We build and sell control cabinets and their switchgear. Our customers need a door-mounted main switch for small machines: a four-pole rotary load break switch that a fitter can lock off.

1. Rating: 32 A at 400 V, 50/60 Hz, and 11 kW motor duty (AC-23A) to IEC 60947-3. It must withstand 10 kA behind a 35 A gG fuse.
2. Insulation for 690 V and a 6 kV impulse, also across an open pole.
3. All poles switch together. However slowly the handle is turned, the contacts must make and break fast.
4. A quarter turn clockwise switches on. One hand must manage it, with at most 2 N m.
5. Up to three padlocks, shackles 5 to 8 mm, in OFF only. If a contact has welded, no padlock may go in, even with 150 N on the end of the handle.
6. Door: four holes on a 36 mm square, centre hole 10 to 15 mm, sheet 1 to 5 mm thick, no spacers. IP66 from the front.
7. It must also clip onto a 35 mm top-hat rail (IEC 60715).
8. Room in front of the door: 72 mm square, 50 mm deep. Behind it: 75 x 75 mm, 65 mm deep.
9. Copper wire of 1 to 6 mm². Terminals are finger-safe (IP20) and are tightened from the back with the door open.
10. At most 6 W of heat at 32 A, all poles together.
11. Either side must be able to take an add-on auxiliary contact later, driven by the switch.
12. 100,000 a year. This is a mid-price product: cost matters, but not before safety.

Our group has die casting, machining, a press shop, plastics and rubber moulding, sheet metal, welding, plating, painting and assembly lines. Springs, fasteners, seals, electrical contacts and bar stock come from regular suppliers.

# The design

**What decides the size**

A 6 kV impulse calls for 5.5 mm of clearance in air, and I aim for 10 mm of creepage at 690 V. The handle's worst load is 150 N at about 30 mm, or 4.5 N m. Depth is the tightest limit: 65 mm must hold the drive, the contacts and a rail foot.

**Four poles beside each other**

The usual cam switch stacks its poles along the shaft. At a pitch of 13.5 mm, four layers take 54 mm. A snap drive adds about 13 mm, so the stack is 67 mm deep before it has a rear wall. I lay the poles side by side instead. The block is then 54 mm wide, and one carrier moves all four bridges along the shaft.

The shaft stands over the third pole from the left, so the block's centre lies 6.75 mm to one side. The contact springs' resultant still falls between the two points where the cam drives the carrier, 12.4 mm either side of the shaft.

**Two short gaps in each pole**

A single gap would have to open 5.5 mm. With 1.3 mm of overtravel that is a 6.8 mm stroke, and the moving contact needs a flexible lead. A bridge that opens at both ends needs neither. Each gap is 3.5 mm and the stroke is 4.8 mm. If the carrier takes up its 0.4 mm of play and the cam its 0.2 mm, both in the wrong direction, 2 x 2.9 = 5.8 mm remains. Against 5.5 mm that leaves 0.15 mm a gap for the tolerances of the moulded parts, which I haven't added up yet.

The last 1.3 mm compresses a stainless spring over each bridge from about 7 to 10 N, which gives 5 N a tip. The tips are bought AgNi10 rivets.

Fixed contacts and bridges are silvered copper strip, 1.6 mm thick. Where they are 6 mm wide they carry 32 / 9.6 = 3.3 A/mm². The tongue in the clamp has 8 mm², with the wire lying beside it. Some 64 mm of copper per pole loses only about 0.12 W. The contact faces dominate, and I estimate 1.2 W a pole.

**Taking the speed away from the hand**

A cam fixed to the shaft would be simpler, but a slow hand would then draw a slow arc. So the drive has three turning pieces: spindle, star wheel and cam, with 30° of lost motion at each link.

Two rollers are pressed into the star wheel by four springs, each of 19 N at rest and 43 N on the crest. Over a lift of 3.9 mm they store 4 x 31 N x 3.9 mm = 0.48 J. Closing takes about 0.05 J from the contact and return springs, and friction takes its share of the rest.

Toward ON, the crest lies 53° from OFF at the star wheel and 83° at the knob. The cam starts the carrier only a few degrees before it, so that on the crest about 2.5 mm of each gap still remains. Past the crest the star wheel can run 30° ahead of the spindle's drivers, and the tips meet within 20°. A light take-up spring brings the knob along.

Toward OFF, the spindle drives the star wheel solidly and the cam's front faces force the carrier open. The hand can therefore break a light weld.

**A welded pole must keep the padlock out**

The shackle passes through a window in the plate's fixed collar and an opening in the knob. A padlock therefore loads these two directly, with 4.5 N m / 27 mm, or about 165 N, and not the drive. In ON the nearest openings are 20° apart, and the knob's skirt covers the windows but for a slit of about 1.5 mm at most beside it and one of 2.1 mm beneath it.

With a weld, I estimate that the knob stops 25° short of OFF, and at least 12° short when forced. At 12° the common opening, measured straight through, is (9 + 9.5) / 2 - 28.5 x sin 12° = 3.3 mm for a window with radial sides. At the window whose skewed sides favour the shackle most, it is about 4.0 mm. Neither passes a 5 mm shackle. With knob openings of 10.5 mm the two figures would be 3.8 and about 4.4 mm, and that margin is too thin. At 9.5 mm the openings still pass an 8 mm shackle, though with less room. The switch can't be released until the welded case has passed its test.

**Doors from 1 to 5 mm without spacers**

If the shaft were fixed in the block, the knob would stand up to 4 mm higher or lower with the door. Its O-ring seat is only 2 mm deep. So knob and shaft stay with the front plate, held by a pin behind a web, and the 6 mm square shaft slides in the spindle. Behind a 5 mm door it keeps 7 mm of engagement. One bevelled corner lets it fit one way only.

Bosses on the plate touch the door and set the foam gasket from 2.5 to 1.6 mm, a squeeze of 36%. The O-ring has a 1.5 mm cord in a 1.25 mm gap, a squeeze of 17%. Nylon washers seal the screws.

**Walls, wires and the rail**

Each pole has its own chamber, up to 11 mm wide, with 2.5 mm walls between. Shutters on the carrier close the guide slots in these walls. Wires enter through throats of 4.6 x 4 mm, and metal starts 3 mm inside the face. The clamp screws face the back, each behind a 5 mm hole. The back has a rail recess of 35.2 mm with two fixed hooks and a sprung latch. Grooves on both sides, and jaws on the carrier's ends, wait for the auxiliary contact.

**Materials and tools for 100,000 a year**

- Base, cover and drive housing are moulded in flame-retardant PA6-GF30. Draft is about 0.6°, and slides form the base's wire entries and grooves.
- Carrier and spindle are PBT-GF30, which takes up little moisture and so keeps its fits. The cam is acetal, for low friction.
- The front plate is tough polycarbonate. Slides form its collar windows, so no slot breaks the sealed plate.
- Fixed contacts and bridges come from progressive dies, and clamps are wrapped from steel strip. The gasket is die cut.
- The shaft is sawn from drawn bar, then drilled and tapped.
- Rivets, rollers, axles, screws, spring pin and O-ring are bought.

**Order of assembly**

1. Put the eight terminal sets into the base, then the return spring and the carrier with its bridges and springs. Snap on the cover.
2. Twist the cam into the carrier's forks.
3. With the housing flange down, fit spindle, star wheel, sliders and take-up spring. The detents hold them in.
4. Fix the housing to the block with two screws and push in the rail latch.
5. On site, put in the pinned shaft, screw gasket and plate through the door, then fit seal and knob.

**Check against the brief**

1. Rating, motor duty and 10 kA: to be tested.
2. Insulation: the open pole keeps 5.8 mm with all play taken up. The tolerances must be added up before release, and the gaps enlarged if they take more than 0.3 mm in all. Impulse and creepage are to be tested.
3. Poles together and fast: built in. The detent's reserve over friction, estimated at 0.16 N m, is to be tested.
4. Quarter turn: met, as 30° lugs run in 120° pockets. Torque: to be tested. Toward OFF the mean is 0.48 J / 0.65 rad = 0.74 N m before friction.
5. Padlocks: met in size, as the windows pass 8 mm shackles in OFF and leave slits of about 2.1 mm at most in ON. The welded case is to be tested, above all with an outer pole welded, when one horn of the carrier can take most of the force.
6. Door pattern and thickness: met. Centre hole: met, as the shaft is at most 8.5 mm across its corners and the gasket, whose own hole is 13 mm, covers the edge of a 15 mm one. IP66: to be tested.
7. Rail: missed for the widest ones. IEC 60715 allows 35.3 mm and the recess has 35.2 mm, so it must be widened and the latch matched to it.
8. Room: met. In front 64 mm square and 43 mm deep; behind 65.5 x 63.5 mm and 56.4 mm deep.
9. Wire size and access from the back: met. A flexible 6 mm² conductor, at most 3.9 mm thick, passes the throat, and the clamp closes to 0.15 mm for thin ones. IP20: to be tested.
10. Heat: about 5 W estimated, to be tested.
11. Auxiliary contact: grooves and drive are provided; the add-on itself is still to be designed. On the left only 37.5 - 33.75 = 3.75 mm is free for it, if the room behind the door is centred on the shaft. I must ask the buyer whether that room has to hold it too; if so, the block must be moved or narrowed.
12. Volume suits the tools. Cost: not costed.

I accept some drawbacks. Play in the cover's hooks takes about 0.2 mm of the overtravel. On a rail the terminal screws face the mounting plate, so the switch is wired before it is clipped on, and it needs end stops. It must also come off the rail for retightening; I must ask the buyer whether that is acceptable. The block is replaced, not repaired.

design.py (build123d, millimetres) builds the pieces and their assembly, and ends with product, the parts list, where each made piece names the folder of its shop programs. Its other words: bodies: what moves as one, the first standing still; joins: how the copies of a body hold; joints: a tree, each at 0 in the pose drawn; after: joints that move first; holds_by: the pair that keeps a setting, or hand, or load; flexible: thin and springy; stops: copies that meet at the end of a range; couples: gears, screws, belts and cables; followers: pushed along until they touch; springs: their two ends; order: each copy with the way it comes from, and how far; show: about six seconds of the product at work; stands: false if it is held, hung or bolted down; mounted: what a wall, door or bench holds; set: formed after fitting; pushed: stays until it is moved on; limbs: a latch, tab or flap that bends as part of its piece; yearly: how many are made in a year; spec: the ratings, loads, sizes and flows of such a product; turn: leaves its place by turning; tools: tool points with their payload. Part 1 of 2:

FILE: design.py
"""Panel-mount rotary load break switch, 4 poles, 32 A, in OFF.

Pieces are drawn with X to the right, Y up and Z along the shaft toward the hand; Z = 0 is the back of the front plate.
"""
from math import asin, cos, degrees, radians, sin

from build123d import *


ADD, CUT = Mode.ADD, Mode.SUBTRACT
AXIS = [(0, 0)]
DRAFT, WALL, PLAY = 0.6, 2, 0.2
THROW = 90

# Front plate and gasket
PLATE, PLATE_T, PLATE_R = 64, 8.5, 3
COLLAR_R, COLLAR_BORE_R, COLLAR_TOP = 31.8, 28.8, 22
LOCK_ANGLES = (-70, 40, 150)
WINDOWS = list(zip((*LOCK_ANGLES, 180), (-90, 0, 180, 180)))  # place on the collar and way of its side core; the last lies at the pointer
WINDOW_W, WINDOW_TOP, WINDOW_FLAT = 9, 19, (30.8, 30.2)
FIXING, FIXING_BOSS, FIXING_SEAT = 36, 7.5, 7.2  # four-hole door pattern of cam switches, 36 x 36
FIXINGS = [(x * FIXING / 2, y * FIXING / 2) for x in (-1, 1) for y in (-1, 1)]
TAPPING_D, PILOT_D, CLEAR_D, PILOT_FLOOR = 2.9, 2.6, 3.3, -18
WASHER_D, WASHER_T, PLATE_RIM = 5.5, 0.5, 1.8
HUB_D, SEAL_CORD, SEAL_BORE, SEAL_SEAT, SEAL_BOSS = 12, 1.5, 14.5, 7.1, 9.1
WEB, WEB_HOLE, PIN_ROOM = (2.8, 4.8), 9, 13  # knob and shaft pin embrace this web of the plate
FLANGE, FLANGE_R, GASKET_T, GASKET_SQUEEZE, GASKET_HOLE = 63.5, 5, 2.5, 0.9, 8  # the door goes between gasket and flange
# Knob and shaft go with the plate: the shaft slides in the spindle, and keeps 7 mm in it behind a door of 5

# Knob
KNOB_R, KNOB_RIM, KNOB_WALL = 30, (COLLAR_TOP + 0.4, 24), 1.7
DISH_R, DISH_FLOOR, DISH_CORNER = 26.5, 11, 8
GRIP_TOP, GRIP_SLOPE, GRIP_END = 37, 8.5, 42
GRIP_ROOT, GRIP_CROWN = (-20.5, 7.2, 29.6, 5), (-14.3, 4.8, 29.2, 2.3)  # tip, half width, tail, half width of the tail
SHACKLE_R, SHACKLE_TOP, POINTER = 22.8, 21, (18, 23.5)
SHAFT, SHAFT_BACK, SHAFT_FRONT, SOCKET_MOUTH, KNOB_SEAT = 6, -14, 27, 14, 29.5  # 6 mm square bar
SHAFT_BEVEL, M3, M3_CORE, TAP_DEPTH, DRILL_DEPTH = 1.5, 3, 2.5, 11, 13
SHAFT_PIN_D, SHAFT_PIN_L = 2.5, 12  # ISO 8752
SHAFT_PIN_Z = WEB[0] - PLAY - SHAFT_PIN_D / 2

# Drive. The spindle turns the star wheel up to its crest, while the cam leaves its dwell.
# From there the detent springs throw star wheel and cam ahead of the hand, so that the contacts make and break at their speed.
LAG, CAM_PLAY = 30, 30  # lost motion of the spindle in the star wheel, and of the star wheel in the cam
CAM_THROW = THROW - CAM_PLAY
FLANGE_FRONT, FLANGE_BACK = GASKET_SQUEEZE - GASKET_T, -4.5
HOUSING_W, HOUSING_H = 40.5, 53
POSTS, POST_D, POST_SEAT = [(15, 9), (-15, -9)], 6, -9.7
SPINDLE_FRONT, JOURNAL_D, LUG_R, LUG_ANGLE = -1.8, 13.5, 9.6, 30
SLEEVE_D, SLEEVE_BACK, STEM_D, STEM_BACK = 10.6, -15.8, 8.2, -21.8
DRIVER_R, DRIVER_FRONT = 10.3, FLANGE_BACK - PLAY / 2
FRONT_DOG, REAR_DOG, DOG_R, DOG_Z = (124, 160), (22, 73), (6.4, 8.6), (-17.6, -20.7)
VALLEY_R, CREST_R, STAR_ROOM = 6.7, 10.8, 11.3
CREST, FLANK_ANGLES = 53, (44, 30)  # the crest's angle from OFF; slopes of the flanks that lead down to ON and to OFF
DETENT_FRONT, DETENT_BACK = -6.6, -14.7
DETENT_Z = (DETENT_FRONT + DETENT_BACK) / 2
ROLLER_R, ROLLER_L, AXLE_D = 2.5, 4, 2
SLIDER_W, SLIDER_H, SLIDER_L, SLIDER_FLOOR, SPRING_XS = 20.8, 7.8, 10, 1, (-6.3, 6.3)
ROLLER_Y = VALLEY_R + ROLLER_R
DETENT_SEAT, DETENT_END = ROLLER_Y + SLIDER_FLOOR, HOUSING_H / 2 - WALL
COIL_WIRE, COIL_R, COIL_TURNS, COIL_PITCH, COIL_BEND = 1.2, 5, 4.5, 1.3, 1.8  # take-up spring
COIL_Z, COIL_ANGLE, COIL_PRELOAD, COIL_LEGS = -16.8, 63, 40, (1.9, 6)
COIL_BENDS = (90 - degrees(asin(COIL_BEND / (COIL_R + COIL_BEND))), 90 + degrees(asin(COIL_BEND / (COIL_R - COIL_BEND))))  # both legs are radial
CAM_FRONT, DRUM_R, DRUM_BORE, TRACK_R, TRACK_T = DETENT_BACK - PLAY, 10.8, 17.6, 13.5, 3.9
TRACK_Z = CAM_FRONT - TRACK_T / 2
GAP, STROKE = 3.5, 4.8
# Angle, and how far the track's front and rear faces lie back there: dwell, a steep run over the gap, a gentle one against the contact springs, dwell
TRACK = [(-3.5, 0, 0), (13, 0, 0), (21, 1.35, 0), (32, 3.25, 1.9), (43.5, STROKE, 3.8), (50, STROKE, 4.3), (56.5, STROKE, STROKE), (68, STROKE, STROKE)]
THRUST_RIM, THRUST_T, EAR, EAR_R, STOP_ARC = (75, 150), 2.6, (122, 141), 15.5, 14
LEAD_L, LEAD_H = 1, 0.4
HORN_X, HORN_W, HORN_H, PIN_D, FORK_PLAY = 15.9, 4, 8.4, 4.5, 0.4  # sized for the hand's force against a welded pole

# Contact block; a pair of sizes is a span of Y that repeats above and below the shaft
PITCH = 13.5
POLES = [n * PITCH for n in (-2, -1, 0, 1)]  # the fourth pole lies on the left
PARTITIONS = [x + PITCH / 2 for x in POLES[:-1]]
BLOCK_X, BLOCK_W, BLOCK_TOP = -PITCH / 2, 4 * PITCH, 27
SKIN_W, GROOVE_W = BLOCK_W - 2, BLOCK_W - 5  # over the side walls and over the side grooves, which have one depth
COVER_FRONT, SEAM, SEAM_TOP, KNEE = -24, -26, -31, 19
COVER_FACE, COVER_BACK = [(KNEE + 1, COVER_FRONT), (BLOCK_TOP, SEAM_TOP + 3)], [(BLOCK_TOP, SEAM_TOP), (KNEE, SEAM)]
BAND_BACK, FLOOR, FLOOR_BACK, RAIL_FLOOR, BACK = -42, -49.6, -50.9, -54, -56.5
BAND, TAB, WING, SIDE_GROOVE, SIDE_PANEL = 13, 5.2, 18.5, (13, 16.8), 0.3
BAND_STEP, WING_TIP = (11.5, -36.5), 22
ENTRY, ENTRY_Z = (8, 7.5), -35.5
THROAT_W, FUNNEL = 4.6, (0.7, 1.7)  # the test finger of IEC 60529 passes the throat by 0.8, and metal lies 1.3 behind it
HOOK_SLOT, HOOK_Y, HOOK_Z, HOOK_SLOT_BACK, BARB = 2.2, 24.6, -43, -47, 0.8
RECESS_X, RECESS_W, RECESS, COVER_GROOVE = -25.8, 6, (6.5, 14.8), (23.3, 25.2)
CHAMBER_W, BAY_W, BAY, GUIDE, GUIDE_BACK = 11, 9.4, (17.6, 24.4), 4, -40
BARRIER, BARRIER_FRONT = (21.5, 24.9), -27.8
RAIL, RAIL_SLOT, RAIL_REACH, RAIL_HOOK, SHROUD_BACK = 35.2, 1.2, 1.6, 8, -58  # top-hat rail 35, IEC 60715
LATCH_W, LATCH_T, LATCH_PAD, LATCH_PAD_Z, LATCH_SEAT = 16, 2.7, 8, -43, 26.3
PRONG_W, PRONG_TIP, PRONG_BARB, LATCH_LIFT, LATCH_EYE = 2, -2, 2, 2, (4.6, 4)

# Current path
STRIP_W, STRIP_T, STRIP_BEND = 6, 1.6, 1.3  # 9.6 mm2 of copper, 3.3 A/mm2
TIP_Y, TIP_D, TIP_H, TIP_DOME, TIP_SHANK, TIP_STAKE = 6.8, 4.5, 1, 0.3, 2, (3, 0.5)
CARRIER_FRONT, SPRING_SEAT, LINK_BACK, BRIDGE_Z, CARRIER_BACK = -26.5, -30, -35, -39.6, -43.6
CARRIER_T, CHEEK_T, CHEEK_H, SHUTTER_W, SHUTTER_BACK = 3.2, 1, 10.4, 2.4, GUIDE_BACK - 0.5
BRIDGE_L, BRIDGE_W, PIP_D, PIP_H = 19, 8, 3, 0.8
WAIST, DIE_CORNER = CHEEK_H / 2 + PLAY, 0.45
LEG_Z = BRIDGE_Z - GAP - 2 * TIP_H - STRIP_T
LEG_END, RISER_Y, TAIL_END, TAIL_Z, TONGUE_W = 4.1, 13.5, 23.8, -38.6, 5  # 8 mm2 in the tongue, where the wire lies beside it
NECK = (RISER_Y + STRIP_T + STRIP_BEND, BAY[0])
SEAT_RIB, HOLD_Y = (9.7, 11.5), 11.2
TERMINAL_Y, DRIVER_D, TERMINAL_SCREW, TERMINAL_HEAD = 21, 5, 8, 6
WELL_W = 2 * TERMINAL_Y - RAIL  # over the walls of the screwdriver well that the latch straddles
CAGE_W, CAGE_L, CAGE_H, CAGE_T, CAGE_BEND, CAGE_LAP, WIRE_ROOM = 8.7, 6, 10.6, 1.5, 0.75, 0.25, 4
M4, M4_PITCH = 4, 0.7
CAGE_Z, CAGE_TRAVEL = TAIL_Z + STRIP_T + WIRE_ROOM + CAGE_T, WIRE_ROOM - 0.15
CONTACT_SPRING = dict(wire=0.6, outer=4.5, active_coils=7, free_length=10.5, fitted_length=SPRING_SEAT - BRIDGE_Z - STRIP_T)
RETURN_SPRING = dict(wire=0.25, outer=2.5, active_coils=12, free_length=12, fitted_length=SHUTTER_BACK - FLOOR)
DETENT_SPRING = dict(wire=0.9, outer=6.2, active_coils=7.25, free_length=17.3, fitted_length=DETENT_END - DETENT_SEAT)


def prism(places, size, start, end, mode=ADD, plane=Plane.XY, taper=DRAFT):
    """A boss or pocket at each place, round or oblong, that narrows from start to end."""
    with BuildSketch(plane.offset(start), mode=Mode.PRIVATE) as outline:
        with Locations(*places):
            Rectangle(*size) if isinstance(size, tuple) else Circle(size / 2)
    extrude(outline.sketch, end - start, taper=taper, mode=mode)


def rows(xs, width, span, start, end, mode=ADD, taper=DRAFT):
    """Ribs or pockets at each x, on the line side and on the load side."""
    prism([(x, side * sum(span) / 2) for x in xs for side in (1, -1)], (width, span[1] - span[0]), start, end, mode, taper=taper)


def across(corners, left, right, mode=ADD):
    """A (Y, Z) outline, drawn out along X."""
    with BuildSketch(Plane.YZ.offset(left), mode=Mode.PRIVATE) as outline:
        Polygon(*corners, align=None)
    extrude(outline.sketch, right - left, dir=(1, 0, 0), mode=mode)


def mirrored(corners):
    return [*corners, *[(-a, b) for a, b in reversed(corners)]]


def radial(angle):
    """The plane through the shaft at this angle, with (radius, Z) as its axes."""
    return Plane.XZ.rotated((0, 0, angle))


def sectors(radii, angles, start, end, mode=ADD, taper=0):
    """Two opposite sectors of a ring about the shaft."""
    with BuildSketch(Plane.XY.offset(start), mode=Mode.PRIVATE) as outline:
        with BuildLine():
            inner, outer = (CenterArc((0, 0), r, angles[0], angles[1] - angles[0]) for r in radii)
            Line(inner @ 0, outer @ 0)
            Line(inner @ 1, outer @ 1)
        make_face()
    for turn in (0, 180):
        extrude(Rot(Z=turn) * outline.sketch, end - start, dir=(0, 0, 1), taper=taper, mode=mode)


def keyed_square(size, start, end, mode=ADD, taper=DRAFT):
    """The shaft's section: one corner is bevelled, so that knob and spindle fit one way only."""
    with BuildSketch(Plane.XY.offset(start), mode=Mode.PRIVATE) as outline:
        Rectangle(size, size)
        chamfer(outline.vertices().sort_by_distance((size, size))[0], SHAFT_BEVEL)
    extrude(outline.sketch, end - start, taper=taper, mode=mode)


def make_front_plate():
    with BuildPart() as plate:
        with BuildSketch():
            RectangleRounded(PLATE, PLATE, PLATE_R)
        extrude(amount=PLATE_T, taper=1)
        fillet(plate.edges().group_by(Axis.Z)[-1], 0.8)
        prism(AXIS, 2 * COLLAR_R, PLATE_T - WALL, COLLAR_TOP)
        fillet(plate.edges().group_by(Axis.Z)[-1], 0.7)
        prism(AXIS, 2 * COLLAR_BORE_R, COLLAR_TOP, PLATE_T, CUT)
        with BuildSketch():  # hollow back, whose rim seals on the gasket all round
            RectangleRounded(PLATE - 2 * PLATE_RIM, PLATE - 2 * PLATE_RIM, FLANGE_R - 1)
        extrude(amount=PLATE_T - WALL, taper=DRAFT, mode=CUT)
        prism(AXIS, HUB_D + 5, PLATE_T - WALL, 0, taper=1)
        prism(FIXINGS, FIXING_BOSS, PLATE_T - WALL, FLANGE_FRONT, taper=1)  # these bosses set the gasket's squeeze
        prism(AXIS, SEAL_BORE + 4, PLATE_T, SEAL_BOSS, taper=10)
        prism(AXIS, PIN_ROOM, 0, WEB[0], CUT, taper=1)
        prism(AXIS, WEB_HOLE, *WEB, CUT, taper=1)
        prism(AXIS, HUB_D + 0.3, SEAL_SEAT, WEB[1], CUT, taper=1)
        prism(AXIS, SEAL_BORE, SEAL_BOSS, SEAL_SEAT, CUT, taper=0)
        prism(FIXINGS, CLEAR_D + PLAY, FLANGE_FRONT, FIXING_SEAT, CUT, taper=1)
        prism(FIXINGS, WASHER_D + 2 * PLAY, PLATE_T, FIXING_SEAT, CUT)
        for angle, way in WINDOWS:
            collar_window(angle, way)
            for z, flat, width in ((PLATE_T, WINDOW_FLAT[0], WINDOW_W + 0.2), (COLLAR_TOP, WINDOW_FLAT[1], WINDOW_W + 0.6)):
                with BuildSketch(Plane.XY.rotated((0, 0, angle)).offset(z)):  # flat that lets the shackle close
                    with Locations((flat + 2, 0)):
                        Rectangle(4, width)
            loft(mode=CUT)
    return plate.part


def collar_window(angle, way, mode=CUT):
    # Its sides run square to an edge of the plate instead of radially
    skew, radius = radians(angle - way), sum(WINDOW_FLAT) / 2
    width = WINDOW_W * cos(skew) + (radius - COLLAR_BORE_R) * abs(sin(skew))
    prism([((radius + COLLAR_BORE_R) / 2 * sin(skew), (PLATE_T + WINDOW_TOP) / 2)], (width, WINDOW_TOP - PLATE_T), PLATE, PLATE / 4, mode,
          Plane.YZ.rotated((0, 0, way)), taper=0)


def make_gasket():
    with BuildPart() as gasket:
        with BuildSketch():
            RectangleRounded(FLANGE - PLAY, FLANGE - PLAY, FLANGE_R)
            Circle(PIN_ROOM / 2, mode=CUT)
            with Locations(*FIXINGS):
                Circle(GASKET_HOLE / 2, mode=CUT)
        extrude(amount=GASKET_T)
    return gasket.part


def dish(wall=0):
    """The knob's bowl as a solid: its inside, or with a wall its outside."""
    with BuildPart(mode=Mode.PRIVATE) as bowl:
        with BuildSketch(Plane.XZ) as outline:
            Polygon((0, DISH_FLOOR - wall), (DISH_R + wall - 1, DISH_FLOOR - wall), (DISH_R + wall, KNOB_RIM[1]), (0, KNOB_RIM[1]), align=None)
            fillet(outline.vertices().group_by(Axis.Y)[0].sort_by(Axis.X)[-1], DISH_CORNER + wall)
        revolve(axis=Axis.Z)
    return bowl.part


def grip(wall=0):
    """The pointed bar of the knob: its outside, or with a wall the room inside it."""
    with BuildPart(mode=Mode.PRIVATE) as bar:
        for z, (tip, half, tail, tail_half) in ((DISH_FLOOR - WALL, GRIP_ROOT), (GRIP_END, GRIP_CROWN)):
            tip, half, tail, tail_half = tip + 2.5 * wall, half - wall, tail - 2 * wall, tail_half - 0.8 * wall
            with BuildSketch(Plane.XY.offset(z)):
                with BuildLine():
                    flank = Spline((tip, 0.3 + wall / 4), (0, half), (tail, tail_half), tangents=[(1, 0.65), (1, 0), (1, -0.11)])
                    Polyline((tip, 0), flank @ 0)
                    Polyline(flank @ 1, (tail, 0))
                    mirror(about=Plane.XZ)
                make_face()
        loft()
        split(bisect_by=Plane((0, 0, GRIP_TOP - wall)).rotated((0, -GRIP_SLOPE, 0)), keep=Keep.BOTTOM)
        if not wall:
            fillet(bar.faces().sort_by(Axis.Z)[-1].edges().sort_by(SortBy.LENGTH)[-2:], 0.25)
    return bar.part


def shackle_openings(mode=CUT):
    """In OFF they line up with the collar's windows, for three padlocks with shackles of 5 to 8 mm."""
    with BuildPart(mode=Mode.PRIVATE) as opening:
        for z, inset in ((PLATE_T, 0), (SHACKLE_TOP, 0.6)):
            with BuildSketch(Plane(((SHACKLE_R + COLLAR_R) / 2, 0, z))):
                RectangleRounded(COLLAR_R - SHACKLE_R - 2 * inset, WINDOW_W + 0.5 - 2 * inset, 3.5 - inset)  # wider ones would bring a shackle close to passing with a welded pole
        loft(ruled=True)
        fillet(opening.edges().group_by(Axis.Z)[-1], 1.2)
    add([Rot(Z=angle) * opening.part for angle in LOCK_ANGLES], mode=mode)


def make_knob():
    under, skirt = DISH_FLOOR - KNOB_WALL, 2 * (COLLAR_BORE_R - 0.5)
    with BuildPart() as room:  # where the grip may stand
        add(dish(KNOB_WALL / 2))
        prism(AXIS, 2 * KNOB_R, KNOB_RIM[1], GRIP_END, taper=0)
    with BuildPart() as boss:
        prism(AXIS, HUB_D + 1.4, GRIP_END, under, taper=1)
        prism(AXIS, (SEAL_BORE + 4, 2), GRIP_END, under)  # its ribs keep the seal in
        add(grip(KNOB_WALL / 2), mode=Mode.INTERSECT)
    with BuildPart() as knob:
        prism(AXIS, 2 * KNOB_R, *KNOB_RIM, taper=2)
        fillet(knob.edges().group_by(Axis.Z)[-1], 0.3)
        prism(AXIS, skirt, KNOB_RIM[0], DISH_FLOOR - 0.4, taper=1)  # in ON the skirt keeps a shackle out
        prism(AXIS, skirt - 3, DISH_FLOOR - 1, DISH_FLOOR + 2.5, CUT, taper=2)
        add(dish(KNOB_WALL))
        add(dish(), mode=CUT)
        shackle_openings()
        prism([(-sum(POINTER) / 2, 0)], (POINTER[1] - POINTER[0], WINDOW_W + 1), PLATE_T, WINDOW_TOP, CUT)
        add(grip() & room.part)
        add(grip(KNOB_WALL), mode=CUT)
        add(boss.part)
        prism(AXIS, HUB_D, under, SEAL_SEAT, taper=0)
        prism(AXIS, HUB_D, SEAL_SEAT, SEAL_SEAT - 2, taper=10)
        prism(AXIS, 9.4, SEAL_SEAT - 2, SOCKET_MOUTH, CUT, taper=1)
        keyed_square(SHAFT + 0.35, SOCKET_MOUTH, SHAFT_FRONT, CUT)
        prism(AXIS, 3.4, SHAFT_FRONT, KNOB_SEAT, CUT, taper=0)
        prism(AXIS, 6.6, GRIP_END, KNOB_SEAT, CUT)
    return knob.part


def make_shaft():
    with BuildPart() as shaft:
        keyed_square(SHAFT, 0, SHAFT_BACK - SHAFT_FRONT, taper=0)
        Hole(M3 / 2, TAP_DEPTH)
        Hole(M3_CORE / 2, DRILL_DEPTH)
        prism([(0, SHAFT_PIN_Z - SHAFT_FRONT)], SHAFT_PIN_D, -SHAFT, SHAFT, CUT, Plane.XZ, taper=0)
    return shaft.part


def make_spindle():
    """Its drivers meet the star wheel at once toward OFF, so that the hand can break a weld, and after LAG toward ON."""
    with BuildPart() as spindle:
        prism(AXIS, JOURNAL_D, DRIVER_FRONT, SPINDLE_FRONT)
        sectors((STEM_D / 2, LUG_R), (45 - LUG_ANGLE / 2, 45 + LUG_ANGLE / 2), DRIVER_FRONT, SPINDLE_FRONT)  # stop lugs
        sectors((STEM_D / 2, DRIVER_R), (FRONT_DOG[1] + LAG, FRONT_DOG[0] + 180), DETENT_FRONT + PLAY / 2, DRIVER_FRONT)  # drivers
        prism(AXIS, SLEEVE_D, DRIVER_FRONT, SLEEVE_BACK)
        prism(AXIS, STEM_D, SLEEVE_BACK, STEM_BACK)
        prism([p.position for p in PolarLocations(2.9, 2, COIL_ANGLE)], 2.05, STEM_BACK, COVER_FRONT + PLAY, taper=0)  # hold the take-up spring's leg
        keyed_square(SHAFT + 0.35, SPINDLE_FRONT, SHAFT_BACK - 2 * PLAY, CUT)
        prism(AXIS, STEM_D - 3.2, SHAFT_BACK, STEM_BACK + 1.5, CUT)
    return spindle.part


def make_star_wheel():
    with BuildPart() as wheel:
        with BuildSketch(Plane.XY.offset(DETENT_BACK)) as star:
            with BuildLine():
                hollow = ROLLER_R + 0.1
                on, off = (Vector(VALLEY_R + hollow * (1 - cos(radians(a))), hollow * sin(radians(a))) for a in FLANK_ANGLES)
                for turn in range(0, 360, THROW):
                    valley = ThreePointArc(*[Vector(p).rotate(Axis.Z, turn) for p in ((on.X, -on.Y), (VALLEY_R, 0), off)])
                    TangentArc(valley @ 1, Vector(CREST_R, 0).rotate(Axis.Z, turn + CREST), tangent=valley % 1)
                    TangentArc(valley @ 0, Vector(CREST_R, 0).rotate(Axis.Z, turn + CREST - THROW), tangent=-(valley % 0))
            make_face()
            fillet(star.vertices().sort_by_distance((0, 0))[-4:], 2)
        extrude(amount=FLANGE_BACK - PLAY - DETENT_BACK, taper=DRAFT)
        sectors((1, STAR_ROOM), (FRONT_DOG[1], FRONT_DOG[0] + 180), DETENT_FRONT, FLANGE_BACK, CUT)  # leaves two dogs for the spindle
        sectors(DOG_R, REAR_DOG, DETENT_BACK, DOG_Z[1], taper=DRAFT)  # two dogs for the cam
        prism(AXIS, SLEEVE_D + 0.25, FLANGE_BACK, DETENT_BACK, CUT)
        for angle, mouth, floor in ((CREST, DETENT_FRONT, DETENT_BACK + WALL), (CREST + THROW, DETENT_BACK, DETENT_FRONT - WALL)):  # coring
            prism([p.position for p in PolarLocations(7.6, 2, angle)], 1.8, mouth, floor, CUT)
    return wheel.part


def coil_legs():
    """The middle lines of the take-up spring's outward and inward leg."""
    ends = (((COIL_R, 0), 0), ((-COIL_R, 0), -COIL_TURNS * COIL_PITCH))
    legs = []
    for (start, z), angle, length in zip(ends, COIL_BENDS, COIL_LEGS):
        with BuildLine(mode=Mode.PRIVATE) as leg:
            bend = JernArc(start, (0, 1), COIL_BEND, -angle)
            Line(bend @ 1, bend @ 1 + (bend % 1) * length)
        legs.append(Pos(Z=z) * leg.wire())
    return legs


def make_take_up_spring():
    """It takes up the spindle's lost motion, so that the knob follows the star wheel to ON and to OFF."""
    with BuildPart() as spring:
        with BuildSketch(Plane.XZ):  # the room of its coils
            with Locations((COIL_R, -COIL_TURNS * COIL_PITCH / 2)):
                RectangleRounded(COIL_PITCH, (COIL_TURNS + 1) * COIL_PITCH, COIL_WIRE / 2)
        revolve(axis=Axis.Z)
        for leg in coil_legs():
            with BuildSketch(Plane(leg @ 0, z_dir=leg % 0)):
                Circle(COIL_WIRE / 2)
            sweep(path=leg)
    return spring.part


def make_cam():
    """The rear faces of two tracks shut the contacts; their front faces force them open."""
    rim = COVER_FRONT + PLAY
    with BuildPart() as cam:
        for start in (0, 180):
            for angle, front, rear in TRACK:
                with BuildSketch(radial(start + angle)):
                    with Locations((DRUM_R - 1, CAM_FRONT - front)):
                        Rectangle(TRACK_R - DRUM_R + 2, TRACK_T + rear - front, align=(Align.MIN, Align.MAX))
            loft(ruled=True)
        prism(AXIS, 2 * TRACK_R, 0, SEAM, Mode.INTERSECT, taper=0)
        prism(AXIS, 2 * DRUM_R, TRACK_Z, CAM_FRONT)
        prism(AXIS, 2 * DRUM_R, TRACK_Z, rim)
        sectors((DRUM_R - 1, TRACK_R), THRUST_RIM, CAM_FRONT, CAM_FRONT - THRUST_T)  # the springs keep it on the housing's pads
        sectors((DRUM_R - 1, EAR_R), EAR, CAM_FRONT, CAM_FRONT - THRUST_T)  # stops it in OFF and in ON
        for angle in (TRACK[0][0], *THRUST_RIM):  # these ends run onto the pads, also when the cam tilts in its play
            with BuildSketch(*[Plane.YZ.rotated((0, 0, start + angle)).offset(DRUM_R) for start in (0, 180)]):
                Polygon((-LEAD_L, CAM_FRONT), (0, CAM_FRONT - LEAD_H), (LEAD_L, CAM_FRONT), align=None)
            extrude(amount=EAR_R - DRUM_R, mode=CUT)
        prism(AXIS, DRUM_BORE, DOG_Z[0], CAM_FRONT, CUT, taper=-DRAFT)
        prism(AXIS, DRUM_BORE, DOG_Z[0], rim, CUT, taper=-DRAFT)
        sectors((DOG_R[0], DRUM_R - 1), (REAR_DOG[1], REAR_DOG[0] + 180 - CAM_PLAY), *DOG_Z, taper=DRAFT)  # the star wheel's dogs meet these ribs
    return cam.part


def make_detent_slider():
    with BuildPart() as slider:
        prism(AXIS, (SLIDER_W, SLIDER_H), SLIDER_L, 0)
        prism(AXIS, 2 * ROLLER_R - 0.6, 0.1 - SLIDER_H / 2, SLIDER_H / 2 - 0.1, plane=Plane.XZ, taper=0)  # fork of the roller
        prism(AXIS, (2 * (ROLLER_R + PLAY), ROLLER_L + 0.3), -ROLLER_R, ROLLER_R + PLAY, CUT)
        axle_hole()
        prism([(x, 0) for x in SPRING_XS], DETENT_SPRING["outer"] + 0.4, SLIDER_L, SLIDER_FLOOR, CUT)
        prism(AXIS, (4.4, SLIDER_H - 2.6), SLIDER_L, ROLLER_R + 1.7, CUT)  # coring
    return slider.part


def axle_hole(mode=CUT):
    prism(AXIS, AXLE_D - 0.04, -SLIDER_W, SLIDER_H / 2, mode, Plane.XZ, taper=0)


def make_drive_housing():
    with BuildPart() as housing:
        with BuildSketch(Plane.XY.offset(FLANGE_FRONT)):
            RectangleRounded(FLANGE, FLANGE, FLANGE_R)
        extrude(amount=FLANGE_BACK - FLANGE_FRONT, taper=2)
        fillet(housing.edges().group_by(Axis.Z)[0], 0.5)
        with BuildSketch(Plane.XY.offset(FLANGE_BACK)):  # box round the cam
            RectangleRounded(HOUSING_W, HOUSING_H, 3)
        extrude(amount=SEAM_TOP + 3 - FLANGE_BACK, taper=DRAFT)
        with BuildSketch(Plane.XY.offset(FLANGE_BACK)):
            RectangleRounded(HOUSING_W - 2 * WALL, HOUSING_H - 2 * WALL, 1)
        extrude(amount=SEAM_TOP - FLANGE_BACK, taper=-DRAFT, mode=CUT)
        across(mirrored([*COVER_FACE, COVER_BACK[0]]), -PLATE / 2, PLATE / 2, CUT)
        cheek = SLIDER_W / 2 + 1.05
        rows((-cheek, cheek), 1.8, (ROLLER_Y - 1, DETENT_END + 1), FLANGE_BACK, DETENT_BACK)  # slider channels
        rows(SPRING_XS, 1.8, (STAR_ROOM - 1, DETENT_END + 1), FLANGE_BACK, DETENT_FRONT)
        rows((-9.8, 9.8), 5.6, (3, ROLLER_Y - 0.3), FLANGE_BACK, CAM_FRONT)  # thrust pads of the cam
        prism(AXIS, 2 * STAR_ROOM, FLANGE_BACK, CAM_FRONT, CUT, taper=-DRAFT)
        sectors((TRACK_R + 0.3, EAR_R + 1), (EAR[1], EAR[1] + STOP_ARC), FLANGE_BACK, CAM_FRONT - THRUST_T, taper=DRAFT)  # stop the cam in OFF
        prism(FIXINGS, PILOT_D + 2 * WALL, FLANGE_BACK, PILOT_FLOOR - 1.5)
        prism(FIXINGS, PILOT_D, FLANGE_FRONT, PILOT_FLOOR, CUT)
        prism(POSTS, POST_D + 2.8, FLANGE_BACK, DETENT_BACK)
        prism(POSTS, POST_D + 0.1, FLANGE_FRONT, POST_SEAT, CUT)
        prism(POSTS, POST_D, CAM_FRONT, DETENT_BACK + 1.5, CUT, taper=0)  # registers on the cover's posts
        prism(POSTS, CLEAR_D, POST_SEAT, DETENT_BACK, CUT, taper=0)
        prism(AXIS, JOURNAL_D + 0.3, FLANGE_FRONT, FLANGE_BACK, CUT, taper=0)
        sweep_angle = (THROW + LUG_ANGLE) / 2
        sectors((1, LUG_R + 2 * PLAY), (-sweep_angle, sweep_angle), FLANGE_BACK, FLANGE_FRONT, CUT)  # their ends stop the spindle
    return housing.part


def make_cover():
    left, right = BLOCK_X - SKIN_W / 2, BLOCK_X + SKIN_W / 2
    with BuildPart() as cover:
        across([*mirrored(COVER_FACE[::-1]), *mirrored(COVER_BACK)[::-1]], BLOCK_X - BLOCK_W / 2, BLOCK_X + BLOCK_W / 2)
        rows((left - 1, right + 1), BLOCK_W - SKIN_W, (BAND, WING_TIP), COVER_FRONT, SEAM_TOP, CUT, taper=0)
        rows((left, right), SKIN_W - GROOVE_W, SIDE_GROOVE, COVER_FRONT, SEAM, CUT, taper=0)
        rows([POLES[0] - 0.4], PITCH - 0.8, (0.5, BAND), COVER_FRONT, COVER_FRONT + 0.7, taper=0)  # split pad of the fourth pole
        rows(PARTITIONS, HOOK_SLOT - PLAY, (HOOK_Y - BARB - 0.1, BLOCK_TOP - 0.05), SEAM_TOP + 1.5, HOOK_Z - 2.5)  # snap hooks, 60 N each
        across(mirrored([(HOOK_Y - BARB - 0.4, HOOK_Z - 0.1), (HOOK_Y + 0.3, HOOK_Z - 2.5)]), left, right, CUT)  # their lead-in
        for edge, foot in ((RISER_Y - 0.1, STRIP_BEND), (RISER_Y - 1, 0)):  # hold the fixed contacts' legs down, 2 mm clear of the arcs
            rows(POLES, STRIP_W - 0.1, (HOLD_Y, edge), SEAM, LEG_Z + STRIP_T + foot)
        rows([RECESS_X], RECESS_W + 2, (RECESS[0] - 1, NECK[0] - PLAY), SEAM, SEAM - 6)
        rows([RECESS_X], RECESS_W, RECESS, COVER_FRONT + 1, SEAM - 4.8, CUT)
        rows(POLES, STRIP_W - 0.1, (NECK[0] - 0.5, NECK[1]), SEAM, TAIL_Z + STRIP_T)  # hold their tails down
        rows(POLES, BAY_W - 1.4, (TERMINAL_Y + 1.2, BAY[1] - PLAY), SEAM - 1.8, CAGE_Z)  # stop the open clamps
        rows([0], 1.8, (EAR_R + 0.3, DETENT_END - 1), SEAM, DETENT_BACK)  # keep the sliders in their channels
        stop = EAR[0] - CAM_THROW - 0.3
        sectors((TRACK_R + 2 * PLAY, EAR_R + 1), (stop - STOP_ARC, stop), CAM_FRONT - PLAY, COVER_FRONT, taper=-DRAFT)  # stop the cam in ON
        prism(POSTS, POST_D + 0.1, COVER_FRONT, DETENT_BACK + 1.5)
        prism(POSTS, PILOT_D, DETENT_BACK + 1.5, COVER_FRONT + 0.5, CUT)
        prism(AXIS, DRUM_BORE - 0.3, COVER_FRONT, COVER_FRONT + 3)  # the cam's rear journal
        prism(AXIS, DRUM_BORE - 3.3, COVER_FRONT + 3, COVER_FRONT, CUT)
        prism([(HORN_X, 0), (-HORN_X, 0)], (HORN_W + 0.6, HORN_H + 2 * PLAY), COVER_FRONT, SEAM, CUT)  # the carrier's horns fill these slots
        prism([(side * (STAR_ROOM + HORN_X) / 2, 0) for side in (1, -1)], (HORN_X - STAR_ROOM + 0.6, PIN_D + 0.6), COVER_FRONT, SEAM, CUT)
        rows([BLOCK_X], SKIN_W - 4, COVER_GROOVE, COVER_FRONT, SEAM_TOP + 2.9, CUT)
        hook_windows()
    return cover.part


def hook_windows():
    """A window in the cover under each snap hook, down to its barb."""
    for x in PARTITIONS:
        for side in (1, -1):
            ends = ((COVER_FRONT, 5, KNEE + 1.5, HOOK_Y + 0.75), (HOOK_Z, 3, KNEE + 2.5, HOOK_Y))
            loft([Pos(x, side * (a + b) / 2, z) * Face.make_rect(width, b - a) for z, width, a, b in ends], ruled=True, mode=CUT)


def end_openings(side, mode=CUT):
    """In the base's top (1) or bottom (-1): wire entries, slots with a catch for the cover's hooks, the latch's guide."""
    top = -side * BLOCK_TOP
    throat, wire_z = (THROAT_W, WIRE_ROOM), TAIL_Z + STRIP_T + WIRE_ROOM / 2
    funnel = ((0, ENTRY, ENTRY_Z), (FUNNEL[0], [size - 0.3 for size in ENTRY], ENTRY_Z), (FUNNEL[1], throat, wire_z), (BLOCK_TOP - BAY[1] + 0.3, throat, wire_z))
    for x in POLES:
        loft([Pos(x, side * (BLOCK_TOP - depth), z) * Face.make_rect(*size, Plane.XZ) for depth, size, z in funnel], ruled=True, mode=mode)
    for front, back, floor in ((SEAM + PLAY, HOOK_Z + 2.5, WING), (HOOK_Z + 3, HOOK_Z - 1, HOOK_Y), (HOOK_Z + PLAY, HOOK_SLOT_BACK, WING)):
        prism([(x, (front + back) / 2) for x in PARTITIONS], (HOOK_SLOT, front - back), top, -side * floor, mode, Plane.XZ)
    prism([(x, (FLOOR + BACK) / 2) for x in PARTITIONS], (PITCH - LATCH_PAD, FLOOR - BACK), top, top + side * 0.4, mode, Plane.XZ, taper=0)
    if side > 0:
        depth, outer = LATCH_T + 0.3, LATCH_W + 2 * PLAY
        middle = FLOOR_BACK - depth / 2
        prism([(0, middle)], (outer, depth), top, -TERMINAL_Y - WELL_W / 2, mode, Plane.XZ, taper=0)
        prism([(x * (outer + WELL_W) / 4, middle) for x in (1, -1)], ((outer - WELL_W) / 2, depth), top, -RAIL / 2, mode, Plane.XZ, taper=0)
        prism([(0, FLOOR_BACK + LATCH_EYE[1] / 2)], LATCH_EYE, top, 1.1 - LATCH_SEAT, mode, Plane.XZ, taper=0)  # room for a blade under the latch's eye
        prism([(0, (LATCH_PAD_Z + FLOOR_BACK) / 2)], (LATCH_PAD + 0.4, LATCH_PAD_Z - FLOOR_BACK + 0.4), top, -LATCH_SEAT, mode, Plane.XZ, taper=0)


def make_base():
    left, right = BLOCK_X - BLOCK_W / 2, BLOCK_X + BLOCK_W / 2
    inner = 3 * PITCH + BAY_W + PLAY
    chambers = [(max(x - CHAMBER_W / 2, BLOCK_X - inner / 2), min(x + CHAMBER_W / 2, BLOCK_X + inner / 2)) for x in POLES]
    with BuildPart() as base:
        with BuildSketch(Plane.YZ.offset(BLOCK_X)) as outline:
            Polygon(*mirrored([(RAIL / 2, RAIL_FLOOR), (RAIL / 2, BACK), (BLOCK_TOP, BACK), *COVER_BACK]), align=None)
            fillet([v for v in outline.vertices().group_by(Axis.Y)[0] if abs(v.X) > KNEE], 3.5)
        extrude(amount=SKIN_W / 2, both=True)
        rows((left, right), BLOCK_W - SKIN_W + 2 * SIDE_PANEL, (TAB, WING), BAND_BACK, BACK, CUT, taper=0)
        # Band, wings and grooves on both sides take a clip-on auxiliary pole
        across(mirrored([(TAB, RAIL_FLOOR), (TAB, BAND_BACK), (BAND_STEP[0], BAND_BACK), BAND_STEP, (BAND, BAND_STEP[1]), (BAND, SEAM)]), left, right)
        wing = [(BLOCK_TOP, BAND_BACK), (BLOCK_TOP, SEAM_TOP), (WING_TIP, SEAM - 2.2), (WING, BAND_BACK + 4.5), (WING, BAND_BACK)]
        for side in (1, -1):
            across([(side * y, z) for y, z in wing], left, right)
        rows((left, right), BLOCK_W - GROOVE_W, SIDE_GROOVE, SEAM, FLOOR, CUT, taper=0)
        # Arc chambers and terminal bays
        with BuildSketch(Plane.XY.offset(SEAM)):
            for a, b in chambers:
                with Locations(((a + b) / 2, 0)):
                    Rectangle(b - a, 2 * NECK[0])
            with Locations(*[(x, side * (BAND + 2)) for x in (left, right) for side in (1, -1)]):
                Rectangle(BLOCK_W - GROOVE_W + 1.8, 6, mode=CUT)
        extrude(amount=FLOOR - SEAM, taper=DRAFT, mode=CUT)
        rows(POLES, BAY_W, BAY, SEAM, FLOOR, CUT)
        rows(POLES, STRIP_W + 0.4, (NECK[0] - 1, NECK[1] + 1), SEAM, TAIL_Z, CUT)
        rows(POLES, 2, (RISER_Y + STRIP_T, NECK[0] + 0.5), FLOOR, TAIL_Z - STRIP_BEND)  # seats of the fixed contacts
        rows(POLES, STRIP_W - 0.6, (GUIDE / 2 + 0.4, LEG_END + 1), FLOOR, LEG_Z + STRIP_T)
        rows([BLOCK_X], inner + 1, SEAT_RIB, FLOOR, LEG_Z + STRIP_T)
        rows(POLES, STRIP_W + PLAY, (LEG_END - 0.1, RISER_Y), LEG_Z + STRIP_T, LEG_Z, CUT, taper=0)
        rows(PARTITIONS, PITCH - BAY_W, BARRIER, SEAM_TOP, BARRIER_FRONT)  # reach past the seam into the cover, for 11 mm of creepage
        guides = [(x, 0) for x in PARTITIONS]
        prism([*guides, (left, 0), (right, 0)], (PITCH / 2, GUIDE), SEAM, GUIDE_BACK, CUT)  # guides of the carrier
        prism(guides, (SHUTTER_W + 2.3, GUIDE + 1.6), FLOOR, GUIDE_BACK)  # closed wells for its shutters and its return spring
        prism(guides, (SHUTTER_W + 0.5, CARRIER_T + 0.45), GUIDE_BACK, FLOOR, CUT)
        for x in (left, right):  # round end of the side slot
            with BuildSketch(Plane.YZ.offset(x)):
                with Locations((0, SEAM)):
                    SlotOverall(2 * (SEAM - BAND_BACK + 1), GUIDE, rotation=90)
            extrude(amount=(BLOCK_W - SKIN_W) / 2, both=True, mode=CUT)
        end_openings(1)
        end_openings(-1)
        # The back: screwdriver wells, whose shrouds keep 11 mm of creepage to the rail; coring, rail hooks and the latch's ramps
        rows(POLES, 10, (RAIL / 2, TERMINAL_Y), BACK, SHROUD_BACK, taper=0)
        wells = [(x, side) for x in POLES for side in (1, -1) if (x, side) != (0, 1)]
        prism([(x, side * TERMINAL_Y) for x, side in wells], DRIVER_D, FLOOR, FLOOR_BACK, CUT, taper=0)
        prism([(x, side * (TERMINAL_Y + 0.6)) for x, side in wells], (8.2, DRIVER_D + 1.25), FLOOR_BACK, SHROUD_BACK, CUT, taper=-DRAFT)
        prism([(0, TERMINAL_Y)], DRIVER_D, FLOOR, SHROUD_BACK, CUT, taper=-DRAFT)
        webs = [(x, side) for x in PARTITIONS for side in (1, -1) if side < 0 or abs(x) > PITCH]
        prism([(x, side * (TERMINAL_Y + 0.7)) for x, side in webs], (1.4, 6.4), BACK, HOOK_SLOT_BACK - 1.5, CUT)
        for a, b in (chambers[0], (chambers[1][0], chambers[3][1])):
            prism([((a + b) / 2, 0)], (b - a - 1, RAIL - 4), RAIL_FLOOR, FLOOR_BACK, CUT)
        hooks = [(BLOCK_X + side * (SKIN_W - RAIL_HOOK) / 2, (RAIL_REACH - RAIL) / 2) for side in (1, -1)]
        prism(hooks, (RAIL_HOOK, RAIL_REACH), RAIL_FLOOR - RAIL_SLOT, BACK, taper=0)
        prong, way, shoulder = LATCH_W / 2 - PRONG_W, LATCH_W / 2 + PLAY, PRONG_TIP + LATCH_LIFT - 0.15
        prism([(0, RAIL / 2 - 2)], (2 * way, 4), RAIL_FLOOR, FLOOR_BACK, CUT, taper=0)
        prism([(side * (prong + WELL_W / 2) / 2, TERMINAL_Y) for side in (1, -1)], (prong - WELL_W / 2, 14), SHROUD_BACK, FLOOR_BACK, CUT, taper=0)  # ways of the catches
        foot = way + PRONG_BARB + PLAY
        with BuildSketch(Plane.XY.offset(FLOOR_BACK)):
            Polygon((way, RAIL / 2), (way, shoulder - 0.15), (way + 0.8, shoulder), (foot, PRONG_TIP - 1), (foot + 1.2, PRONG_TIP - 1),
                    (way + 1.2, shoulder + 3), (way + 1.2, RAIL / 2), align=None)
            mirror(about=Plane.YZ)
        extrude(amount=-LATCH_T - PLAY)
    return base.part


def make_rail_latch():
    """It straddles a screwdriver well of the base. A blade through the eye in its pad lifts it."""
    front, top = FLOOR_BACK - PLAY / 2, LATCH_SEAT + 1.1
    half, prong, inner, catch = LATCH_W / 2, LATCH_W / 2 - PRONG_W, WELL_W / 2 + PLAY, RAIL_FLOOR - RAIL_SLOT
    barb, eye = half + PRONG_BARB, LATCH_EYE[0] / 2  # at rest the barbs press only 0.1 into their ramps, since acetal creeps
    with BuildPart() as latch:
        with BuildSketch(Plane.XY.offset(front)):  # two spring legs ride on the base's ramps and hook under its shoulders
            Polygon(*mirrored([(eye, LATCH_SEAT), (eye, TERMINAL_Y + inner), (inner, TERMINAL_Y + inner), (inner, RAIL / 2), (prong, RAIL / 2),
                               (prong + 0.5, PRONG_TIP - 3.5), (half - 0.3, PRONG_TIP - 3.5), (barb, PRONG_TIP - 0.6), (barb, PRONG_TIP), (half, PRONG_TIP - 0.6),
                               (half, LATCH_SEAT), (LATCH_PAD / 2, LATCH_SEAT), (LATCH_PAD / 2, top)]), align=None)
        extrude(amount=-LATCH_T)
        prism([(0, (LATCH_SEAT + top) / 2)], (LATCH_PAD, top - LATCH_SEAT), front, LATCH_PAD_Z)
        latch_eye()
        nose = [(RAIL / 2, front - LATCH_T), (RAIL / 2, catch), (RAIL / 2 - RAIL_REACH, catch), (RAIL / 2 - RAIL_REACH, catch - 0.5),
                (RAIL / 2, catch - 2.4), (RAIL / 2 + 1.5, catch - 2.4), (TERMINAL_Y + 1, front - LATCH_T)]
        for x in (inner, PLAY - prong):  # two catches with their lead-in
            across(nose, x, x + prong - PLAY - inner)
    return latch.part


def latch_eye(mode=CUT):
    prism([(0, FLOOR_BACK - PLAY / 2 + LATCH_EYE[1] / 2)], LATCH_EYE, -2 * BLOCK_TOP, -LATCH_SEAT, mode, Plane.XZ, taper=0)


def make_carrier():
    """A window for each bridge: its back bar lifts the bridge solidly, its front bar seats the contact spring."""
    window = STRIP_W + 2 * PLAY
    span = 3 * PITCH + window + 2 * CHEEK_T
    pins = (CAM_FRONT + FORK_PLAY + PIN_D / 2, CAM_FRONT - TRACK_T - PIN_D / 2)
    cheeks = [x + side * (window + CHEEK_T) / 2 for x in POLES for side in (1, -1)]
    ends = [BLOCK_X + side * (span / 2 + 0.3) for side in (1, -1)]
    bars = [  # places along X, width, front, back, height
        ([BLOCK_X], span, CARRIER_FRONT, SPRING_SEAT, CARRIER_T),
        (POLES, window + 2 * CHEEK_T, BRIDGE_Z, CARRIER_BACK, CARRIER_T),
        (PARTITIONS, PITCH - window, CARRIER_FRONT, LINK_BACK, CARRIER_T),
        (PARTITIONS, SHUTTER_W, CARRIER_FRONT, SHUTTER_BACK, CARRIER_T),  # keep the chambers shut from each other
        (cheeks, CHEEK_T, CARRIER_FRONT, BRIDGE_Z - 0.6, CHEEK_H),  # guide the bridges, lengthen the creepage
        (cheeks, CHEEK_T, CARRIER_FRONT, CARRIER_BACK, 2 * CARRIER_T),
        (ends, 1.6, CARRIER_FRONT, CARRIER_FRONT - 4, CARRIER_T),  # two jaws drive an auxiliary pole
        (ends, 1.6, CARRIER_FRONT - 5.2, LINK_BACK, CARRIER_T),
        ([HORN_X, -HORN_X], HORN_W, pins[0] + PIN_D / 2 + 0.3, CARRIER_FRONT - 1, HORN_H),
        ([side * (STAR_ROOM + HORN_X) / 2 for side in (1, -1)], HORN_X - STAR_ROOM - PLAY, pins[1], CARRIER_FRONT - 1, PIN_D + 0.1)]
    with BuildPart() as carrier:
        for xs, width, front, back, height in bars:
            for side in (1, -1):
                prism([(x, (front + back) / 2) for x in xs], (width, front - back), 0, side * height / 2, plane=Plane.XZ)
        for side in (1, -1):  # two pins embrace each track of the cam
            prism([(0, z) for z in pins], PIN_D, side * HORN_X, side * STAR_ROOM, plane=Plane.YZ, taper=0)
        prism([(x, 0) for x in POLES], PIP_D, SPRING_SEAT + 0.2, SPRING_SEAT - PIP_H, taper=10)
    return carrier.part


def bridge_outline():
    """The waist runs between the carrier's cheeks."""
    return mirrored([(BRIDGE_W / 2, -BRIDGE_L / 2), (BRIDGE_W / 2, -WAIST), (STRIP_W / 2, -WAIST),
                     (STRIP_W / 2, WAIST), (BRIDGE_W / 2, WAIST), (BRIDGE_W / 2, BRIDGE_L / 2)])


def make_bridge():
    with BuildPart() as bridge:
        with BuildSketch() as outline:
            Polygon(*bridge_outline(), align=None)
            fillet(outline.vertices(), DIE_CORNER)
            with Locations((0, TIP_Y), (0, -TIP_Y)):
                Circle(TIP_SHANK / 2, mode=CUT)
        extrude(amount=STRIP_T)
        prism(AXIS, PIP_D, STRIP_T, STRIP_T + PIP_H, taper=0)  # half-sheared pip for the spring
        prism(AXIS, PIP_D, 0, PIP_H, CUT, taper=0)
    return bridge.part


def make_fixed_contact():
    """A leg with the tip, a riser, and a tail whose tongue lies with the wire in the clamp."""
    rise, half = TAIL_Z - LEG_Z, STRIP_T / 2
    with BuildPart() as contact:
        with BuildSketch(Plane.YZ):
            with BuildLine():
                FilletPolyline((LEG_END, half), (RISER_Y + half, half), (RISER_Y + half, rise + half), (TAIL_END, rise + half), radius=STRIP_BEND + half)
            trace(line_width=STRIP_T)
        extrude(amount=STRIP_W / 2, both=True)
        with BuildSketch(Plane.XY.offset(rise)):
            with Locations(*[(side * (TONGUE_W + STRIP_W) / 2, BAY[0]) for side in (1, -1)]):
                RectangleRounded(STRIP_W, 2 * CAGE_L, DIE_CORNER, align=(Align.CENTER, Align.MIN))
        extrude(amount=STRIP_T, mode=CUT)
        with Locations((0, TIP_Y, STRIP_T)):
            Hole(TIP_SHANK / 2)
    return contact.part


def make_contact_tip():
    """A bimetal rivet, as staked."""
    with BuildPart() as tip:
        with BuildSketch(Plane.XZ):
            with BuildLine():
                side = Polyline((0, TIP_H), (0, -STRIP_T), (TIP_SHANK / 2, -STRIP_T), (TIP_SHANK / 2, 0), (TIP_D / 2, 0), (TIP_D / 2, TIP_H - TIP_DOME))
                TangentArc(side @ 0, side @ 1, tangent=(1, 0))
            make_face()
        revolve(axis=Axis.Z)
        prism(AXIS, TIP_STAKE[0], -STRIP_T, -STRIP_T - TIP_STAKE[1], taper=0)
    return tip.part


def cage_path():
    """The middle line of the clamp's strip: a ring whose two ends lap under the screw."""
    x, front, back = (CAGE_W - CAGE_T) / 2, -CAGE_T / 2, CAGE_T / 2 - CAGE_H
    lap = back + CAGE_T + CAGE_LAP
    return [(x - CAGE_T / 2 - 0.3, lap), (-x, lap), (-x, front), (x, front), (x, back), (-x, back)]


def make_terminal_clamp():
    """The screw bears on the fixed contact's tail and draws the clamp back, with the wire in it."""
    with BuildPart() as cage:
        with BuildSketch(Plane.XZ):
            with BuildLine():
                FilletPolyline(*cage_path(), radius=CAGE_BEND + CAGE_T / 2)
            trace(line_width=CAGE_T)
        extrude(amount=CAGE_L / 2, both=True)
        prism(AXIS, M4, -CAGE_H, -CAGE_H / 2, CUT, taper=0)  # tapped through both laps
    return cage.part


def make_spring(wire, outer, fitted_length, **_):
    with BuildPart() as spring:  # the room of its coils
        with BuildSketch():
            Circle(outer / 2)
            Circle(outer / 2 - wire, mode=CUT)
        extrude(amount=fitted_length)
    return spring.part


def make_screw(d, length, head, height):
    with BuildPart() as screw:
        prism(AXIS, head, 0, height, taper=0)
        fillet(screw.edges().group_by(Axis.Z)[-1], height / 3)
        prism(AXIS, d, 0, -length, taper=0)
        for recess in ((d, d / 4), (d / 4, d)):
            prism(AXIS, recess, height, height / 3, CUT, taper=5)
    return screw.part


def make_round(d, length, bore=0):
    """A bought pin, bush or washer."""
    with BuildPart() as piece:
        prism(AXIS, d, 0, length, taper=0)
        if bore:
            prism(AXIS, bore, 0, length, CUT, taper=0)
    return piece.part


def make_shaft_seal():
    with BuildPart() as seal:
        Torus((HUB_D + SEAL_CORD) / 2, SEAL_CORD / 2)
    return seal.part

SWITCH = Pos(Z=PLATE / 2) * Rot(X=90)
ENDS = [SWITCH * Pos(X=x) * Rot(Z=turn) for x in POLES for turn in (0, 180)]  # line and load end of each pole
DETENTS = [SWITCH * Rot(Z=turn) * Pos(Z=DETENT_Z) * Rot(X=-90) for turn in (0, 180)]
AXLES = [way * Pos(Z=ROLLER_Y) * Rot(X=90) for way in DETENTS]
COIL = SWITCH * Pos(Z=COIL_Z) * Rot(Z=COIL_ANGLE)

if __name__ == "__main__":
    slider, detent_spring, contact_spring = make_detent_slider(), make_spring(**DETENT_SPRING), make_spring(**CONTACT_SPRING)
    bridge, fixed_contact, tip, clamp = make_bridge(), make_fixed_contact(), make_contact_tip(), make_terminal_clamp()
    terminal_screw, washer = make_screw(M4, TERMINAL_SCREW, TERMINAL_HEAD, 2.6), make_round(WASHER_D, WASHER_T, M3)
    roller, axle = make_round(2 * ROLLER_R, ROLLER_L, AXLE_D + 0.03), make_round(AXLE_D, SLIDER_H)
    mounting_screw, housing_screw = make_screw(TAPPING_D, 25, 5.5, 2.4), make_screw(TAPPING_D, 13, 5.5, 2.4)
    assembly = Compound(children=[
        SWITCH * make_base(),  # Base-1
        SWITCH * make_cover(),  # Cover-1
        SWITCH * make_rail_latch(),  # Rail latch-1
        SWITCH * make_carrier(),  # Carrier-1
        *[SWITCH * Pos(x, 0, BRIDGE_Z) * bridge for x in POLES],  # Bridge
        *[SWITCH * Pos(x, 0, BRIDGE_Z + STRIP_T) * contact_spring for x in POLES],  # Contact spring
        *[end * Pos(Z=LEG_Z) * fixed_contact for end in ENDS],  # Fixed contact
        *[end * Pos(0, TIP_Y, LEG_Z + STRIP_T) * tip for end in ENDS],  # Contact tip
        *[end * Pos(0, TIP_Y, BRIDGE_Z) * Rot(X=180) * tip for end in ENDS],  # Contact tip
        *[end * Pos(0, TERMINAL_Y, CAGE_Z) * clamp for end in ENDS],  # Terminal clamp
        *[end * Pos(0, TERMINAL_Y, TAIL_Z - TERMINAL_SCREW) * Rot(X=180) * terminal_screw for end in ENDS],  # Terminal screw
        SWITCH * Pos(BLOCK_X, 0, FLOOR) * make_spring(**RETURN_SPRING),  # Return spring-1
        SWITCH * make_cam(),  # Cam-1
        SWITCH * make_star_wheel(),  # Star wheel-1
        SWITCH * make_spindle(),  # Spindle-1
        COIL * make_take_up_spring(),  # Take-up spring-1
        SWITCH * Pos(Z=SHAFT_FRONT) * make_shaft(),  # Shaft-1
        SWITCH * Pos(0, SHAFT_PIN_L / 2, SHAFT_PIN_Z) * Rot(X=90) * make_round(SHAFT_PIN_D, SHAFT_PIN_L, SHAFT_PIN_D - 1),  # Shaft pin-1
        *[way * Pos(Z=ROLLER_Y) * slider for way in DETENTS],  # Detent slider
        *[place * Pos(Z=-ROLLER_L / 2) * roller for place in AXLES],  # Roller
        *[place * Pos(Z=-SLIDER_H / 2) * axle for place in AXLES],  # Roller axle
        *[way * Pos(x, 0, DETENT_SEAT) * detent_spring for way in DETENTS for x in SPRING_XS],  # Detent spring
        SWITCH * make_drive_housing(),  # Drive housing-1
        *[SWITCH * Pos(x, y, POST_SEAT) * housing_screw for x, y in POSTS],  # Housing screw
        SWITCH * Pos(Z=FLANGE_FRONT) * make_gasket(),  # Gasket-1
        SWITCH * make_front_plate(),  # Front plate-1
        *[SWITCH * Pos(x, y, FIXING_SEAT) * washer for x, y in FIXINGS],  # Sealing washer
        *[SWITCH * Pos(x, y, FIXING_SEAT + WASHER_T) * mounting_screw for x, y in FIXINGS],  # Mounting screw
        SWITCH * Pos(Z=SEAL_SEAT + SEAL_CORD / 2) * make_shaft_seal(),  # Shaft seal-1
        SWITCH * make_knob(),  # Knob-1
        SWITCH * Pos(Z=KNOB_SEAT) * washer,  # Sealing washer-5
        SWITCH * Pos(Z=KNOB_SEAT + WASHER_T) * make_screw(M3, 12, 5.6, 2.4),  # Knob screw with thread lock-1
    ])


def spot(x, y, z, place=SWITCH):
    return list((place * Pos(x, y, z)).position)


def copies(name, numbers):
    return [f"{name}-{n}" for n in numbers]


def made(name, material, finish, **more):
    return {name: {"folder": name.lower().replace(" ", "_").replace("-", "_"), "material": material, "finish": finish, **more}}


FRONT, REAR, UP, DOWN = [0, -1, 0], [0, 1, 0], [0, 0, 1], [0, 0, -1]
BLUE, BLACK = "#245a96 plastic", "#1e1e20 plastic"
EACH_POLE, EACH_END, EACH_DETENT = list(enumerate(POLES, 1)), list(enumerate(ENDS, 1)), list(enumerate(DETENTS, 1))
LEGS = (("left leg", -1), ("right leg", 1))

product = {
    "name": "Panel-mount rotary load break switch, 4 poles, 32 A",
    "yearly": 100000,
